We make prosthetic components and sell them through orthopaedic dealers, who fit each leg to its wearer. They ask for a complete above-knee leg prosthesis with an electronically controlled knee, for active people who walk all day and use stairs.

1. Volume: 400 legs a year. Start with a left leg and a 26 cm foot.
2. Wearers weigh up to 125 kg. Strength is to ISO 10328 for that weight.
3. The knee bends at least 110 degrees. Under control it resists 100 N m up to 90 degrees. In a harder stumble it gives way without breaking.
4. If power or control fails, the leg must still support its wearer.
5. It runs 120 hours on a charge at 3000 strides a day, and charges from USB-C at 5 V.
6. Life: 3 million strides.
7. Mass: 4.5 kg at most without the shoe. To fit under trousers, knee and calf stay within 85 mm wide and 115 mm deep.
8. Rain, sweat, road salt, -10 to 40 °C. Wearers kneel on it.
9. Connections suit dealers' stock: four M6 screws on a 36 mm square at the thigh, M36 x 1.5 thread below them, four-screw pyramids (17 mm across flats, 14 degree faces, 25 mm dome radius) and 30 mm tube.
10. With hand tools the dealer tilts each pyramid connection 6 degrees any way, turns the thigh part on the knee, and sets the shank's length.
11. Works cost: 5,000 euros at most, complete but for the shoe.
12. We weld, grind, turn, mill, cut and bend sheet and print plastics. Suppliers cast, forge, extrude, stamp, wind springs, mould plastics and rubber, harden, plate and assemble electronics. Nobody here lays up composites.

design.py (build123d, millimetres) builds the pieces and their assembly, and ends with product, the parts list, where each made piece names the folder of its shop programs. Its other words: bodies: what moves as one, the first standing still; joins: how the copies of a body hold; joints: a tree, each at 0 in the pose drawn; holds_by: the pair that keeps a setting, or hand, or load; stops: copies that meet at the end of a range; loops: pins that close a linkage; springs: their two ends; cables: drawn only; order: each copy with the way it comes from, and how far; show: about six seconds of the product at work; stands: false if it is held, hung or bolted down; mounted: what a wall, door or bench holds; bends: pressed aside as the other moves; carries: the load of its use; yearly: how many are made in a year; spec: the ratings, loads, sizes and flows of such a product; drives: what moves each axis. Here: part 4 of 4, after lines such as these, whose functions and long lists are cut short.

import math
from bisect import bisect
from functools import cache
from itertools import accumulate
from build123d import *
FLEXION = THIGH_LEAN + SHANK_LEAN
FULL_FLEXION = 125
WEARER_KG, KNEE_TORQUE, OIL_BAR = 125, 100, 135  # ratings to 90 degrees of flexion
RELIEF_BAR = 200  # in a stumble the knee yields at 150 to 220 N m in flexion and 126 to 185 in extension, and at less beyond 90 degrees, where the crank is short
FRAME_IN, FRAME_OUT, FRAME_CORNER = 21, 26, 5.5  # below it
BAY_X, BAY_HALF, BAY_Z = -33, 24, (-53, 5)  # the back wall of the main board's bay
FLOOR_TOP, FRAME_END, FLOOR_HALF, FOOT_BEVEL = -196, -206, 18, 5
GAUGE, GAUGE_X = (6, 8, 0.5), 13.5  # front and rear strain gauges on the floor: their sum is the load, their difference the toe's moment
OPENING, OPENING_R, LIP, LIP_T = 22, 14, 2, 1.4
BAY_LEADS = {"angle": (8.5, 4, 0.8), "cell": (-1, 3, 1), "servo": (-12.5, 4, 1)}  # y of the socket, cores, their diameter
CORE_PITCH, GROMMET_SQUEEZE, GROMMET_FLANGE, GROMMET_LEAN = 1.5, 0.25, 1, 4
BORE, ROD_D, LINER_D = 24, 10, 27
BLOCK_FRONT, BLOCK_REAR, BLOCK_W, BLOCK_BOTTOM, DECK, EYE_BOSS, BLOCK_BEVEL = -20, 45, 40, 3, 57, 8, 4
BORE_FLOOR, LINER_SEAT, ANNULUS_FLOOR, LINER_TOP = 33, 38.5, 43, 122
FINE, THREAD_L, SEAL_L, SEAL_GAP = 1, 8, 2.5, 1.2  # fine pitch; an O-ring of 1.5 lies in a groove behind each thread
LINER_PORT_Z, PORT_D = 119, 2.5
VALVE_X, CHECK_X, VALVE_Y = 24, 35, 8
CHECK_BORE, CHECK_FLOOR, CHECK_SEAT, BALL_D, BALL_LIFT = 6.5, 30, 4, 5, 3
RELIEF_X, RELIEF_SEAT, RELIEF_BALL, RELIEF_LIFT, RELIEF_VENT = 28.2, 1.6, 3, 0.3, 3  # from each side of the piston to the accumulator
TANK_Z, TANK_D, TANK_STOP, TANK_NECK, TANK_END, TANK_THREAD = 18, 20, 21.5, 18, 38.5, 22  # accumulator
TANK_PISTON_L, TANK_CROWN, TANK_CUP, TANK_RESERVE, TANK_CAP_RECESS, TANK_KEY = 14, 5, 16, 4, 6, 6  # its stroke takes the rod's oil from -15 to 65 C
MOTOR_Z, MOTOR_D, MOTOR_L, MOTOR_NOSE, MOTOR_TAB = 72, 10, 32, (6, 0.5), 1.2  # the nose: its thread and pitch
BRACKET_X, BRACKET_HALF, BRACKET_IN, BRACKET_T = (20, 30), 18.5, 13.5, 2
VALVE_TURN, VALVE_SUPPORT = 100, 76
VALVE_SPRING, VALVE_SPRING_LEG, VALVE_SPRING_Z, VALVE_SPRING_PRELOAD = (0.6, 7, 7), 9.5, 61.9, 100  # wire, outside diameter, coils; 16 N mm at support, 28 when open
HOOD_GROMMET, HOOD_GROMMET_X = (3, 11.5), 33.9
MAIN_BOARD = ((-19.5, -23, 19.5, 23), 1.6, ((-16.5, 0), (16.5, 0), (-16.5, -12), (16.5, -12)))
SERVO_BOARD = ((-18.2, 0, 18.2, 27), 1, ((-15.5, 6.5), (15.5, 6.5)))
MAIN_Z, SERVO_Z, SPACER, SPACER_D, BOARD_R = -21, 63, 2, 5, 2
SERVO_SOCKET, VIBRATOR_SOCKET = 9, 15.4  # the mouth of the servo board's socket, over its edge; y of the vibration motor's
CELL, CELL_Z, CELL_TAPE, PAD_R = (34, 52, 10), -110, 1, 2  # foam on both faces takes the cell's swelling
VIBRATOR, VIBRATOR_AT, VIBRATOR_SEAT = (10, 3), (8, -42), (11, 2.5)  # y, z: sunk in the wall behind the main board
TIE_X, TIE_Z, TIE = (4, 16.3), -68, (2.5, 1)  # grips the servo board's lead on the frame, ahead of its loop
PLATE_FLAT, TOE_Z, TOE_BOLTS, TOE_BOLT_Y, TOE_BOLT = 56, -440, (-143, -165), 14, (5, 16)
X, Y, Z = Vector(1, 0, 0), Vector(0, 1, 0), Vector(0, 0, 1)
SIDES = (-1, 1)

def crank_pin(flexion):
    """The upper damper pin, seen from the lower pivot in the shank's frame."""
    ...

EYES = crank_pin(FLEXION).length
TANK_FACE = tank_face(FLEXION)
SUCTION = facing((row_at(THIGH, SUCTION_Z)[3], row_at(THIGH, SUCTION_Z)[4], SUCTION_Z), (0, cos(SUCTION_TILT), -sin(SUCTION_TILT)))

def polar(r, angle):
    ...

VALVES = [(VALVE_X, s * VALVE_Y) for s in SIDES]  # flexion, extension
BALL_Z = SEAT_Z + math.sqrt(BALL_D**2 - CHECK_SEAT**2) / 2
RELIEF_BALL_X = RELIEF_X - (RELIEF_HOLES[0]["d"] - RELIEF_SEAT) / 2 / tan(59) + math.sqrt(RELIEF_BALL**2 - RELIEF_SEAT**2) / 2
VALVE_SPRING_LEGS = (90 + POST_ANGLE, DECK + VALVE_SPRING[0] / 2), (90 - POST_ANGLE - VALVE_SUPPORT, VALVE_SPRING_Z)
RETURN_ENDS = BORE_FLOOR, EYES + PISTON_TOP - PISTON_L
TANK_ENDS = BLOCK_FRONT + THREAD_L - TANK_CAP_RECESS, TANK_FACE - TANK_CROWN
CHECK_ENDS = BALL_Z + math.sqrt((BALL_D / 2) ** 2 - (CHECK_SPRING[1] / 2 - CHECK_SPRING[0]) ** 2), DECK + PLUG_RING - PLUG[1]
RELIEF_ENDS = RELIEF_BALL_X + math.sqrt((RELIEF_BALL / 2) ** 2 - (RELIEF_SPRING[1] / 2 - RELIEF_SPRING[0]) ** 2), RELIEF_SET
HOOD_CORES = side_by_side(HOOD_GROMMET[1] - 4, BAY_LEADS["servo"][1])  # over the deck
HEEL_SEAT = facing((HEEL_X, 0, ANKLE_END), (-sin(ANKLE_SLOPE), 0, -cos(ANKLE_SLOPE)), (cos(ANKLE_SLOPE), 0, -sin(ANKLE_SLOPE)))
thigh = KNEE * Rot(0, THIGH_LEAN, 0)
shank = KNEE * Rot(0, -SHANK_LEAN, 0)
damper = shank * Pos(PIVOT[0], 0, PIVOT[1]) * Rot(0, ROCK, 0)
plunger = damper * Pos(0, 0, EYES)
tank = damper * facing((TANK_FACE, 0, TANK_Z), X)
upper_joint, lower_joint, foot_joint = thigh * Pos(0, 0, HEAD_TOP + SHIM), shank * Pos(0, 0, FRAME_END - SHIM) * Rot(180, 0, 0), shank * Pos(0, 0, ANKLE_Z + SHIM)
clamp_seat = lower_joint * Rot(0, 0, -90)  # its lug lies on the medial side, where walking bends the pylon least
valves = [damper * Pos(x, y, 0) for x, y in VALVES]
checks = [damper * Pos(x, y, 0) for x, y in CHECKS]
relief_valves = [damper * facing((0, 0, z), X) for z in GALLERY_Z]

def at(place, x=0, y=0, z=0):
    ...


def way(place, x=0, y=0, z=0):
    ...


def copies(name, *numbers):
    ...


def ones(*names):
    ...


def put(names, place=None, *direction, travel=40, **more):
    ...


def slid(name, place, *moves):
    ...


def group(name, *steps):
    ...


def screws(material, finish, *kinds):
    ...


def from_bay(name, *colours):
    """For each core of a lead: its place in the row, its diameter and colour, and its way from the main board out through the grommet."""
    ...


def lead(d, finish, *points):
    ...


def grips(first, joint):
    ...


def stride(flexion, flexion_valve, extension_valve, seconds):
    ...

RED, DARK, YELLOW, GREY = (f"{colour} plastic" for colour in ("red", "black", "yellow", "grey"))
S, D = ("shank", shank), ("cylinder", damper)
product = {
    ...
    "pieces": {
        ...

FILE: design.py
        **screws("stainless steel A2", "stainless steel", ("Coupler screw", "ISO4026 M2x3"), ("Bracket screw", "ISO4762 M2.5x20"), ("Board screw", "ISO7045 M2x6")),
    },
    "bodies": {
        "thigh": [*ones("Socket", "Gel liner", "Suction valve", "Distal cup", "Socket plate", "Socket anchor", "Anchor screw", "Socket adapter", "Pyramid", "Pyramid shim", "Lock screw",
                        "Knee head", "Knee shaft", "Shaft screw", "Magnet holder", "Knee magnet", "Upper pin"),
                  *[c for name in ("Alignment screw", "Socket screw", "Socket sleeve", "Stop bumper") for c in copies(name, 1, 2, 3, 4)],
                  *[c for name in ("Thrust washer", "Knee seal", "Needles", "Circlip") for c in copies(name, 1, 2)]],
        "shank": [*ones("Frame", "Stop pin", "Lower pin", "Main board", "Bay gasket", "Bay grommet", "Angle board", "Cell", "Cell guard", "Vibration motor", "Cable tie", "Medial shell", "Lateral shell",
                        "Knee cap", "Button", "Port plug", "Acoustic vent", "Rear cover", "Tube clamp", "Pinch screw", "Pylon", "End adapter", "Ankle block", "Keel", "Keel plate", "Heel spring", "Sole plate",
                        "Heel wedge", "Heel bumper", "Foot shell", "Shoe upper", "Shoe midsole", "Shoe outsole", "Shoe laces"),
                  *[c for name in ("Pyramid", "Pyramid shim", "Lock screw") for c in copies(name, 2, 3)], *copies("Alignment screw", *range(5, 13)), *copies("Circlip", 3, 4),
                  *[c for name in ("Shell screw", "Keel bolt", "Toe bolt", "Toe washer", "Toe nut") for c in copies(name, 1, 2, 3, 4)],
                  *[c for name in ("Needle cup", "Stop circlip", "Strain gauge", "Cell pad", "Side cap", "Lower shell screw", "Heel bolt") for c in copies(name, 1, 2)],
                  *copies("Spacer", *range(1, 7)), *copies("Board screw", *range(1, 11))],
        "cylinder": [*ones("Valve block", "Accumulator spring", "Accumulator cap", "Barrel", "Barrel O-ring", "Liner tube", "Liner O-ring", "Return spring", "Cylinder cover", "Cover O-ring",
                           "Rod guide", "Rod seal", "Wiper", "Valve spring", "Motor bracket", "Motor hood", "Hood grommet", "Servo board"),
                     *[c for name in ("Lower bush", "Gallery plug", "Valve sleeve", "Check spring", "Relief spring", "Relief screw", "Bracket screw", "Gearmotor") for c in copies(name, 1, 2)],
                     *[c for name in ("Copper ring", "Screw plug", "Dowel") for c in copies(name, 1, 2, 3)], *copies("Spacer", 7, 8), *copies("Board screw", 11, 12)],
        "rod": ones("Piston rod", "Piston", "Piston O-ring", "Glide ring", "Guide band", "Rod eye", "Eye bush"),
        "accumulator piston": ones("Accumulator piston", "Accumulator O-ring"),
        **{f"ball {n}": copies("Check ball", n) for n in (1, 2)},
        **{f"relief ball {n}": copies("Relief ball", n) for n in (1, 2)},
        **{name: [f"{piece}-{n}" for piece in ("Valve core", "Core O-ring", "Coupler", "Coupler screw", "Valve magnet", "Gearmotor shaft")]
           for n, name in ((1, "flexion core"), (2, "extension core"))},
    },
    "joins": [
        ["Socket plate-1", "Socket-1", "glue"], ["Suction valve-1", "Socket-1", "glue"], ["Socket adapter-1", "Socket anchor-1", "clamp"],
        *[[f"Socket sleeve-{n}", "Socket-1", "glue"] for n in (1, 2, 3, 4)], ["Distal cup-1", "Socket plate-1", "glue"],
        ["Gel liner-1", "Socket-1", "press"],  # at its lips; 10 kPa of suction under them holds 80 N
        ["Magnet holder-1", "Knee shaft-1", "glue"], ["Knee magnet-1", "Magnet holder-1", "glue"], *[[f"Stop bumper-{n}", "Knee head-1", "press"] for n in (1, 2, 3, 4)],
        *[[f"Strain gauge-{n}", "Frame-1", "glue"] for n in (1, 2)], *[[f"Knee seal-{n}", f"Thrust washer-{n}", "press"] for n in (1, 2)],
        *[[f"Needle cup-{n}", "Frame-1", "press"] for n in (1, 2)],
        *[[f"{name}-{n}", "Valve block-1", "press"] for n in (1, 2) for name in ("Lower bush", "Gallery plug", "Valve sleeve", "Dowel")], ["Dowel-3", "Valve block-1", "press"],
        ["Rod guide-1", "Cylinder cover-1", "press"], ["Wiper-1", "Cylinder cover-1", "press"], ["Eye bush-1", "Rod eye-1", "press"],
        *[[f"Valve magnet-{n}", f"Coupler-{n}", "glue"] for n in (1, 2)], *[[name, "Valve block-1", "glue"] for name in ones("Motor hood", "Hood grommet")],
        ["Bay gasket-1", "Frame-1", "glue"], ["Bay grommet-1", "Bay gasket-1", "glue"],  # it is stuck down with its leads, and the knee cap's notch closes over it
        ["Cell pad-1", "Frame-1", "glue"], *[["Cell-1", f"Cell pad-{n}", "glue"] for n in (1, 2)], ["Vibration motor-1", "Frame-1", "glue"], ["Cable tie-1", "Frame-1", "tie"],
        ["Side cap-1", "Lateral shell-1", "glue"], ["Side cap-2", "Medial shell-1", "glue"],  # on tape, which peels off to reach the top screw
        ["Button-1", "Knee cap-1", "press"], ["Port plug-1", "Knee cap-1", "snap"], ["Acoustic vent-1", "Knee cap-1", "glue"],
        ["Pylon-1", "Tube clamp-1", "clamp"], ["End adapter-1", "Pylon-1", "glue"],
        ["Heel wedge-1", "Heel spring-1", "glue"], ["Heel bumper-1", "Heel wedge-1", "press"],
        ["Shoe upper-1", "Foot shell-1", "rests"],  # laced on
    ],
    "joints": [
        {"name": "knee", "type": "hinge", "on": "thigh", "moves": "shank", "at": at(shank), "axis": [0, -1, 0], "range": [-FLEXION, FULL_FLEXION - FLEXION],
         "holds_by": ["Glide ring-1", "Liner tube-1"]},  # no friction holds it: the piston stands on the oil that the valves shut in
        {"name": "damper pivot", "type": "hinge", "on": "shank", "moves": "cylinder", "at": at(damper), "axis": [0, 1, 0]},
        {"name": "piston", "type": "slide", "on": "cylinder", "moves": "rod", "at": at(plunger), "axis": way(damper, 0, 0, 1),
         "range": [round(crank_pin(FULL_FLEXION).length - EYES - 0.2, 1), round(crank_pin(0).length - EYES + 0.2, 1)]},
        {"name": "accumulator", "type": "slide", "on": "cylinder", "moves": "accumulator piston", "at": at(tank), "axis": way(damper, -1, 0, 0),
         "range": [round(TANK_FACE - TANK_STOP, 2), round(TANK_FACE - TANK_PISTON_L - BLOCK_FRONT - THREAD_L, 2)], "holds_by": "load"},  # the rod's oil moves it
        *[{"name": f"{name} valve", "type": "hinge", "on": "cylinder", "moves": f"{name} core", "at": at(v, 0, 0, DECK), "axis": way(v, 0, 0, 1), "range": [0, VALVE_TURN]}
          for name, v in zip(("flexion", "extension"), valves)],
        *[{"name": f"check {n}", "type": "slide", "on": "cylinder", "moves": f"ball {n}", "at": at(c, 0, 0, BALL_Z), "axis": way(c, 0, 0, 1), "range": [0, BALL_LIFT], "holds_by": "load"}  # each bypasses its valve one way
          for n, c in enumerate(checks, 1)],
        *[{"name": f"relief {n}", "type": "slide", "on": "cylinder", "moves": f"relief ball {n}", "at": at(r, 0, 0, RELIEF_BALL_X), "axis": way(r, 0, 0, 1), "range": [0, RELIEF_LIFT], "holds_by": "load"}
          for n, r in enumerate(relief_valves, 1)],
    ],
    "loops": [{"between": ["rod", "thigh"], "at": at(plunger), "axis": [0, 1, 0]}],
    "stops": [
        *[{"joint": "knee", "at": end - FLEXION, "between": ["Knee head-1", "Stop pin-1"]} for end in (0, FULL_FLEXION)],
        {"joint": "accumulator", "at": round(TANK_FACE - TANK_STOP, 2), "between": ["Accumulator piston-1", "Valve block-1"]},
        {"joint": "accumulator", "at": round(TANK_FACE - TANK_PISTON_L - BLOCK_FRONT - THREAD_L, 2), "between": ["Accumulator piston-1", "Accumulator cap-1"]},
        *[{"joint": f"check {n}", "at": 0, "between": [f"Check ball-{n}", "Valve block-1"]} for n in (1, 2)],
        *[{"joint": f"relief {n}", "at": 0, "between": [f"Relief ball-{n}", "Valve block-1"]} for n in (1, 2)],
    ],
    "bends": [[bumper, "Stop pin-1"] for bumper in copies("Stop bumper", 1, 2, 3, 4)],
    # The damper is filled with 50 ml of ISO VG 15 oil, which is not drawn
    "springs": [
        {"copy": "Return spring-1", "from": ["cylinder", at(damper, 0, 0, RETURN_ENDS[0])], "to": ["rod", at(damper, 0, 0, RETURN_ENDS[1])]},
        {"copy": "Accumulator spring-1", "from": ["cylinder", at(damper, TANK_ENDS[0], 0, TANK_Z)], "to": ["accumulator piston", at(damper, TANK_ENDS[1], 0, TANK_Z)]},
        *[{"copy": f"Check spring-{n}", "from": ["cylinder", at(c, 0, 0, CHECK_ENDS[1])], "to": [f"ball {n}", at(c, 0, 0, CHECK_ENDS[0])]} for n, c in enumerate(checks, 1)],
        *[{"copy": f"Relief spring-{n}", "from": ["cylinder", at(r, 0, 0, RELIEF_ENDS[1])], "to": [f"relief ball {n}", at(r, 0, 0, RELIEF_ENDS[0])]} for n, r in enumerate(relief_valves, 1)],
        {"copy": "Valve spring-1", **{end: [name, at(valves[0], *(polar(VALVE_SPRING_LEG, angle) + Z * z))]
                                      for end, name, (angle, z) in zip(("from", "to"), ("cylinder", "flexion core"), VALVE_SPRING_LEGS)}},
    ],
    # The knee has no drive: it only brakes. The controller moves the two valves.
    "drives": [{"joint": f"{name} valve", "by": [f"Gearmotor-{n}", f"Gearmotor shaft-{n}"], "rated": 0.03, "peak": 0.06, "speed": 900, "brake": False} for n, name in ((1, "flexion"), (2, "extension"))],
    # Rails. VBUS: USB-C, 5 V, 0.3 A, to the charger. VBAT: the cell, 3.7 V, 2 A behind its protection and a fuse. 3V3: 0.2 A, for processor,
    # radio, inertial sensor, beeper and vibration motor; the button starts its regulator and the processor keeps it on, so that the knee draws
    # 10 uA when it is off. While the inertial sensor feels the leg move, two switches feed the angle board (3V3, 13 mA) and the servo board
    # (VBAT, for two H-bridges of 0.6 A each at stall and its own 2V6, 20 mA). A day of 10 h on the feet and 3000 strides takes 300 mAh.
    # Cell and thermistor: three cores to J2. Encoder and bridge converter on the angle board: a supply pair and an I2C pair from J3. Strain gauges:
    # a supply pair and a signal pair each from the angle board. Servo board: a supply pair and a serial pair from J4, in latched plugs, with a loop
    # for the damper's rocking. Valve motors: a pair each from the servo board. Vibration motor: a pair from J5.
    # Stop: a long press of the button or a low cell switches the knee off, and after 20 ms without messages the bridges' sleep line cuts the
    # motors. Then, or if its motor fails, the valve spring turns the flexion valve to support. Hot oil sounds the beeper.
    # The angle board and the gauges lie outside the two closed bays: they are varnished, and their plugs are sealed in silicone once they are in.
    "cables": [
        *[lead(d, colour, *start, (*S, (-33.2, BAY_LEADS["cell"][0] + k * CORE_PITCH, CELL_Z + CELL[1]), (0, 0, -1))) for k, d, colour, start in from_bay("cell", RED, YELLOW, DARK)],
        *[lead(d, colour, *start, (*S, (k - 35, 19, -55.5), (0.3, 1, 0)), (*S, (k - 28, 27.5, -48), (0.2, 0.3, 1)), (*S, (k - 26.5, 28.5, -34), (0, 0.1, 1)), (*S, (-21, 29.3, -27 - k), (1, 0, 0)))
          for k, d, colour, start in from_bay("angle", DARK, GREY, YELLOW, RED)],
        *[lead(0.9, colour, (*S, (s * (GAUGE_X + k), GAUGE[1] / 2, FLOOR_TOP + GAUGE[2]), (0, 1, 0)), (*S, (s * (18.5 + k), 15, FLOOR_TOP + 2 - k), (s * 0.5, 1, 0.3)),
               (*S, (s * (20.2 + k), 24.5, -187), (0, 0.6, 1)), (*S, (s * (16 + k) - 2, 26.8, -168), (0, 0, 1)), (*S, (s * (16 + k) - 2, 26.8, -90), (0, 0, 1)), (*S, (s * (1.5 + k) - 3, 29.5, -31.5), (0, 0, 1)))
          for s in SIDES for k, colour in ((-0.5, GREY), (0.5, RED))],
        *[lead(d, colour, *start, (*S, (k - 34, -22, -55.5), (0.5, -1, 0)), (*S, (-22, -27.6, k - 55.5), (1, 0, 0)), (*S, (k - 2, -27.5, k - 57), (1, 0, -0.2)),
               (*S, (sum(TIE_X) / 2 + k, -FRAME_OUT - 0.5, TIE_Z), (0.1, 0, -1)), (*S, (16 + k, -27.5, -90), (0.3, 0, -1)), (*S, (21 + k, -27.3, -122), (0.2, 0, -1)), (*S, (29, -27, k - 133), (1, 0, 0.1)),
               *[(*D, (HOOD_GROMMET_X, y, DECK + z), (0, 1, 0)) for y in (-BLOCK_W / 2 - GROMMET_FLANGE, -BRACKET_HALF)],
               (*D, (37.5, -k - 9, DECK + z), (0, 1, 0)), (*D, (34.2, -k * CORE_PITCH, SERVO_Z + SERVO_SOCKET), (0, 0, 1)))
          for (k, d, colour, start), z in zip(from_bay("servo", GREY, YELLOW, DARK, RED), HOOD_CORES)],
        *[lead(0.5, colour, (*S, (BAY_X - 0.75, VIBRATOR_AT[0] + 3 + k, VIBRATOR_AT[1] + k), (0, 1, -0.8)), (*S, (-35.8, VIBRATOR_SOCKET + k, -46.6), (-1, 0, 0)),
               (*S, (-38, VIBRATOR_SOCKET + k, MAIN_Z + MAIN_BOARD[0][1]), (0, 0, 1))) for k, colour in ((-0.5, RED), (0.5, DARK))],
        *[lead(0.8, colour, (*D, (VALVE_X, y + s * MOTOR_D / 4, MOTOR_Z + MOTOR_L + 0.7), (0, s, 0.1)), (*D, (26, y + s * 6.8, MOTOR_Z + MOTOR_L - 2.5), (0.5, 0, -1)),
               (*D, (34.5, y + s * 0.5, SERVO_Z + SERVO_BOARD[0][3]), (0, 0, -1)))
          for x, y in VALVES for s, colour in zip(SIDES, (RED, DARK))],
    ],
    "order": [
        put("Frame-1"),
        *[put([f"Needle cup-{n}", f"Needles-{n}"], shank, 0, s, 0, travel=15) for n, s in zip((1, 2), SIDES)],
        put(copies("Strain gauge", 1, 2), shank, 0, 0, 1, travel=10),
        *[put(name, shank, 0, 0, -1, travel=15) for name in ("Pyramid shim-2", "Pyramid-2")], put("Lock screw-2", shank, 1, 0, 0, travel=15),
        group("damper",
              put("Valve block-1"),
              *[put(f"Lower bush-{n}", damper, 0, s, 0, travel=15) for n, s in zip((1, 2), SIDES)],
              put(copies("Gallery plug", 1, 2), damper, 1, 0, 0, travel=10), put(copies("Valve sleeve", 1, 2), damper, 0, 0, 1),
              group("liner", put("Liner tube-1"), put("Liner O-ring-1", damper, 0, 0, -1, travel=10)), put("@liner", damper, 0, 0, 1, travel=25),
              group("barrel", put("Barrel-1"), put("Barrel O-ring-1", damper, 0, 0, -1, travel=15)), put("@barrel", damper, 0, 0, 1, travel=80),
              *[put(copies(name, 1, 2), damper, 1, 0, 0, travel=20) for name in ("Relief ball", "Relief spring", "Relief screw")],
              put(copies("Dowel", 1, 2, 3), damper, 0, 0, 1, travel=15),
              *[put(copies(name, 1, 2), damper, 0, 0, 1) for name in ("Check ball", "Check spring", "Copper ring", "Screw plug")],
              *[step for n in (1, 2) for step in (
                  group(f"core {n}", put(f"Valve core-{n}"), put(f"Core O-ring-{n}", damper, 0, 0, 1, travel=20)), put(f"@core {n}", damper, 0, 0, 1))],
              group("accumulator", put("Accumulator piston-1"), put("Accumulator O-ring-1", damper, 1, 0, 0, travel=10)),
              *[put(name, damper, -1, 0, 0, travel=50) for name in ("@accumulator", "Accumulator spring-1", "Accumulator cap-1")],
              group("plunger",
                    put("Rod eye-1"), put("Eye bush-1", damper, 0, 1, 0, travel=15), put("Piston rod-1", damper, 0, 0, -1, travel=20),
                    group("cover", put("Cylinder cover-1"), *[put(name, damper, 0, 0, -1, travel=20) for name in ones("Rod seal", "Rod guide", "Cover O-ring")], put("Wiper-1", damper, 0, 0, 1, travel=10)),
                    group("piston", put("Piston-1"), put("Piston O-ring-1", damper, 0, 0, 1, travel=15), put("Guide band-1", damper, 0, 0, -1, travel=15),
                          put("Glide ring-1", in_place="opened")),  # stretched over a cone, and sized again in a sleeve
                    put("@cover", damper, 0, 0, -1, travel=70), put("@piston", damper, 0, 0, -1, travel=20)),
              *[put(name, damper, 0, 0, 1, travel=110) for name in ("Return spring-1", "@plunger")],
              # The damper is filled under vacuum, upside down and with the rod out; the draw screw comes out once this plug is in
              put("Copper ring-3", damper, 0, 0, -1, travel=10), put("Screw plug-3", damper, 0, 0, -1, travel=15),
              put("Valve spring-1", damper, 0, 0, 1, travel=15),
              group("valve drive",
                    put("Motor bracket-1"),
                    *[put([f"Gearmotor-{n}", f"Gearmotor shaft-{n}"], damper, 0, 0, 1, travel=15) for n in (1, 2)],
                    *[step for n in (1, 2) for step in (
                        group(f"coupler {n}", put(f"Coupler-{n}"), put(f"Valve magnet-{n}", damper, 0, 0, 1, travel=10)), put(f"@coupler {n}", damper, 0, 0, -1, travel=20))],
                    put(copies("Coupler screw", 1, 2), damper, 1, 0, 0, travel=10)),
              put("@valve drive", damper, 0, 0, 1, travel=10),
              put(copies("Bracket screw", 1, 2), damper, 0, 0, 1, travel=30),
              *[put(names, damper, 1, 0, 0, travel=15) for names in (copies("Spacer", 7, 8), "Servo board-1", copies("Board screw", 11, 12))],
              put("Hood grommet-1", damper, 0, -1, 0, travel=10), put("Motor hood-1", damper, 0, 0, 1, travel=55),
              group("head",
                    put("Knee head-1"), *[put(name, thigh, 0, 0, 1, travel=15) for name in ones("Pyramid shim", "Pyramid")], put("Lock screw-1", thigh, 0, -1, 0, travel=20),
                    *[step for n, s in zip((1, 2), SIDES) for step in (
                        put(copies("Stop bumper", n, n + 2), thigh, 0, s, 0, travel=15),
                        group(f"washer {n}", put(f"Thrust washer-{n}"), put(f"Knee seal-{n}", thigh, 0, 1, 0, travel=5)), put(f"@washer {n}", thigh, 0, s, 0, travel=5))]),
              put("@head", damper, 0, 0, 1), put("Upper pin-1", shank, 0, 1, 0, travel=50),
              *[put(f"Circlip-{n}", shank, 0, s, 0, travel=8) for n, s in zip((1, 2), SIDES)]),
        put("@damper", shank, 1, 0, 0.1, travel=70),
        put("Lower pin-1", shank, 0, 1, 0, travel=60),
        *[put(f"Circlip-{n}", shank, 0, s, 0, travel=8) for n, s in zip((3, 4), SIDES)],
        group("shaft", put("Knee shaft-1"), *[put(name, shank, 0, 1, 0, travel=5) for name in ones("Magnet holder", "Knee magnet")]),
        put("@shaft", shank, 0, 1, 0, travel=60), put("Shaft screw-1", thigh, -1, 0, 0, travel=35),
        put("Stop pin-1", shank, 0, 1, 0, travel=60), *[put(f"Stop circlip-{n}", shank, 0, s, 0, travel=8) for n, s in zip((1, 2), SIDES)],
        *[put(names, shank, -1, 0, 0, travel=15) for names in (
            "Cell pad-1", "Cell-1", "Cell pad-2", "Cell guard-1", copies("Board screw", 7, 8, 9, 10), "Bay gasket-1", "Vibration motor-1",
            copies("Spacer", 1, 2, 3, 4), "Main board-1", copies("Board screw", 1, 2, 3, 4), "Bay grommet-1")],
        put("Cable tie-1", in_place="tied"),
        group("knee cap", put("Knee cap-1"), put(ones("Button", "Acoustic vent"), shank, 1, 0, 0, travel=30), put("Port plug-1", shank, -1, 0, 0, travel=10)),
        put("@knee cap", shank, -1, 0, 0, travel=30),
        *[put(names, shank, 0, 1, 0, travel=travel) for names, travel in (
            (copies("Spacer", 5, 6), 15), ("Angle board-1", 15), (copies("Board screw", 5, 6), 15), ("Medial shell-1", 60), (copies("Shell screw", 3, 4), 15), ("Lower shell screw-2", 15), ("Side cap-2", 15))],
        slid("Rear cover-1", shank, (0, -LIP - 0.25, 0), (1.1, 0, LIP + 0.4), (30, 0, 0)),
        *[put(names, shank, 0, -1, 0, travel=60) for names in ("Lateral shell-1", copies("Shell screw", 1, 2), "Lower shell screw-1", "Side cap-1")],
        group("foot",
              put("Ankle block-1"), *[put(name, shank, 0, 0, 1, travel=15) for name in ("Pyramid shim-3", "Pyramid-3")], put("Lock screw-3", shank, 1, 0, 0, travel=15),
              put("Heel spring-1", shank, 0, -1, 0, travel=50), put(copies("Heel bolt", 1, 2), shank * HEEL_SEAT, 0, 0, 1, travel=15),
              *[put(names, shank, -1, 0, 0, travel=30) for names in ("Keel-1", "Keel plate-1", copies("Keel bolt", 1, 2, 3, 4))],
              put("Sole plate-1", shank, 0, 0, -1, travel=20), put(copies("Toe bolt", 1, 2, 3, 4), shank, 0, 0, -1, travel=20),
              *[put(copies(name, 1, 2, 3, 4), shank, 0, 0, 1, travel=15) for name in ("Toe washer", "Toe nut")],
              put("Heel wedge-1", shank, 0, -1, 0, travel=50), put("Heel bumper-1", shank, 0, -1, 0, travel=50),
              put("Foot shell-1", in_place="opened")),  # stretched over the springs
        group("pylon", put("End adapter-1"), put("Pylon-1", shank, 0, 0, 1, travel=20), put("Tube clamp-1", shank, 0, 0, 1, travel=35), put("Pinch screw-1", clamp_seat, 0, -1, 0, travel=30)),
        put("@pylon", shank, 0, 0, -1, travel=25), *grips(5, lower_joint),
        put("@foot", shank, 0, 0, -1, travel=25), *grips(9, foot_joint),
        group("socket",
              put("Socket-1"), *[put(names, thigh, 0, 0, -1, travel=20) for names in (copies("Socket sleeve", 1, 2, 3, 4), "Socket anchor-1")],
              *[put(names, thigh, 0, 0, 1, travel=300) for names in ("Socket plate-1", copies("Socket screw", 1, 2, 3, 4), "Distal cup-1")],
              put("Socket adapter-1", thigh, 0, 0, -1, travel=25), put("Anchor screw-1", thigh, 0, -1, 0, travel=40), put("Suction valve-1", thigh * SUCTION, 0, 0, 1, travel=10)),
        put("@socket", thigh, 0, 0, 1, travel=25), *grips(1, upper_joint),
        put("Gel liner-1", thigh, 0, 0, 1, travel=300),
        put(ones("Shoe upper", "Shoe midsole", "Shoe outsole", "Shoe laces"), in_place="tied"),
    ],
    "show": [stride(0, VALVE_TURN, 0, 1.2), stride(15, 76, 0, 0.5), stride(0, 76, 60, 0.5), stride(65, 20, 0, 0.8), stride(0, 76, 45, 0.8), stride(FULL_FLEXION, 60, 0, 1.4), stride(FLEXION, 0, 0, 0.8)],
    "stands": False,
    "mounted": ["Socket-1"],  # worn on the thigh
    "carries": [{"on": ones(name), "newtons": round(9.81 * WEARER_KG), "way": way(shank, 0, 0, 1)} for name in ("Heel spring", "Keel")],
    "spec": {
        "grams": 3400,
        "volts": 3.7, "run_hours": 120,
        "loads": [{"joint": "knee", "newton_metres": KNEE_TORQUE}, {"in": "Liner tube-1", "bar": RELIEF_BAR},
                  {"on": "Keel-1", "newtons": round(9.81 * WEARER_KG), "way": way(shank, 0, 0, 1), "at": at(shank, TOE_BOLTS[0] + 10, 0, TOE_Z)}],
        "mates": [["Socket adapter-1", "M36x1.5"]],
        "flows": [{"of": "oil", "bar": OIL_BAR, "in": at(damper, *side), "out": at(damper, TANK_STOP + 8, 0, TANK_Z), "open": {valve: 0}, "shut": {valve: VALVE_TURN}, "bore": 2}
                  for valve, side in (("flexion valve", (0, 0, BORE_FLOOR + 5)), ("extension valve", ((BORE + ROD_D) / 4, 0, LINER_PORT_Z - 5)))],
    },
}
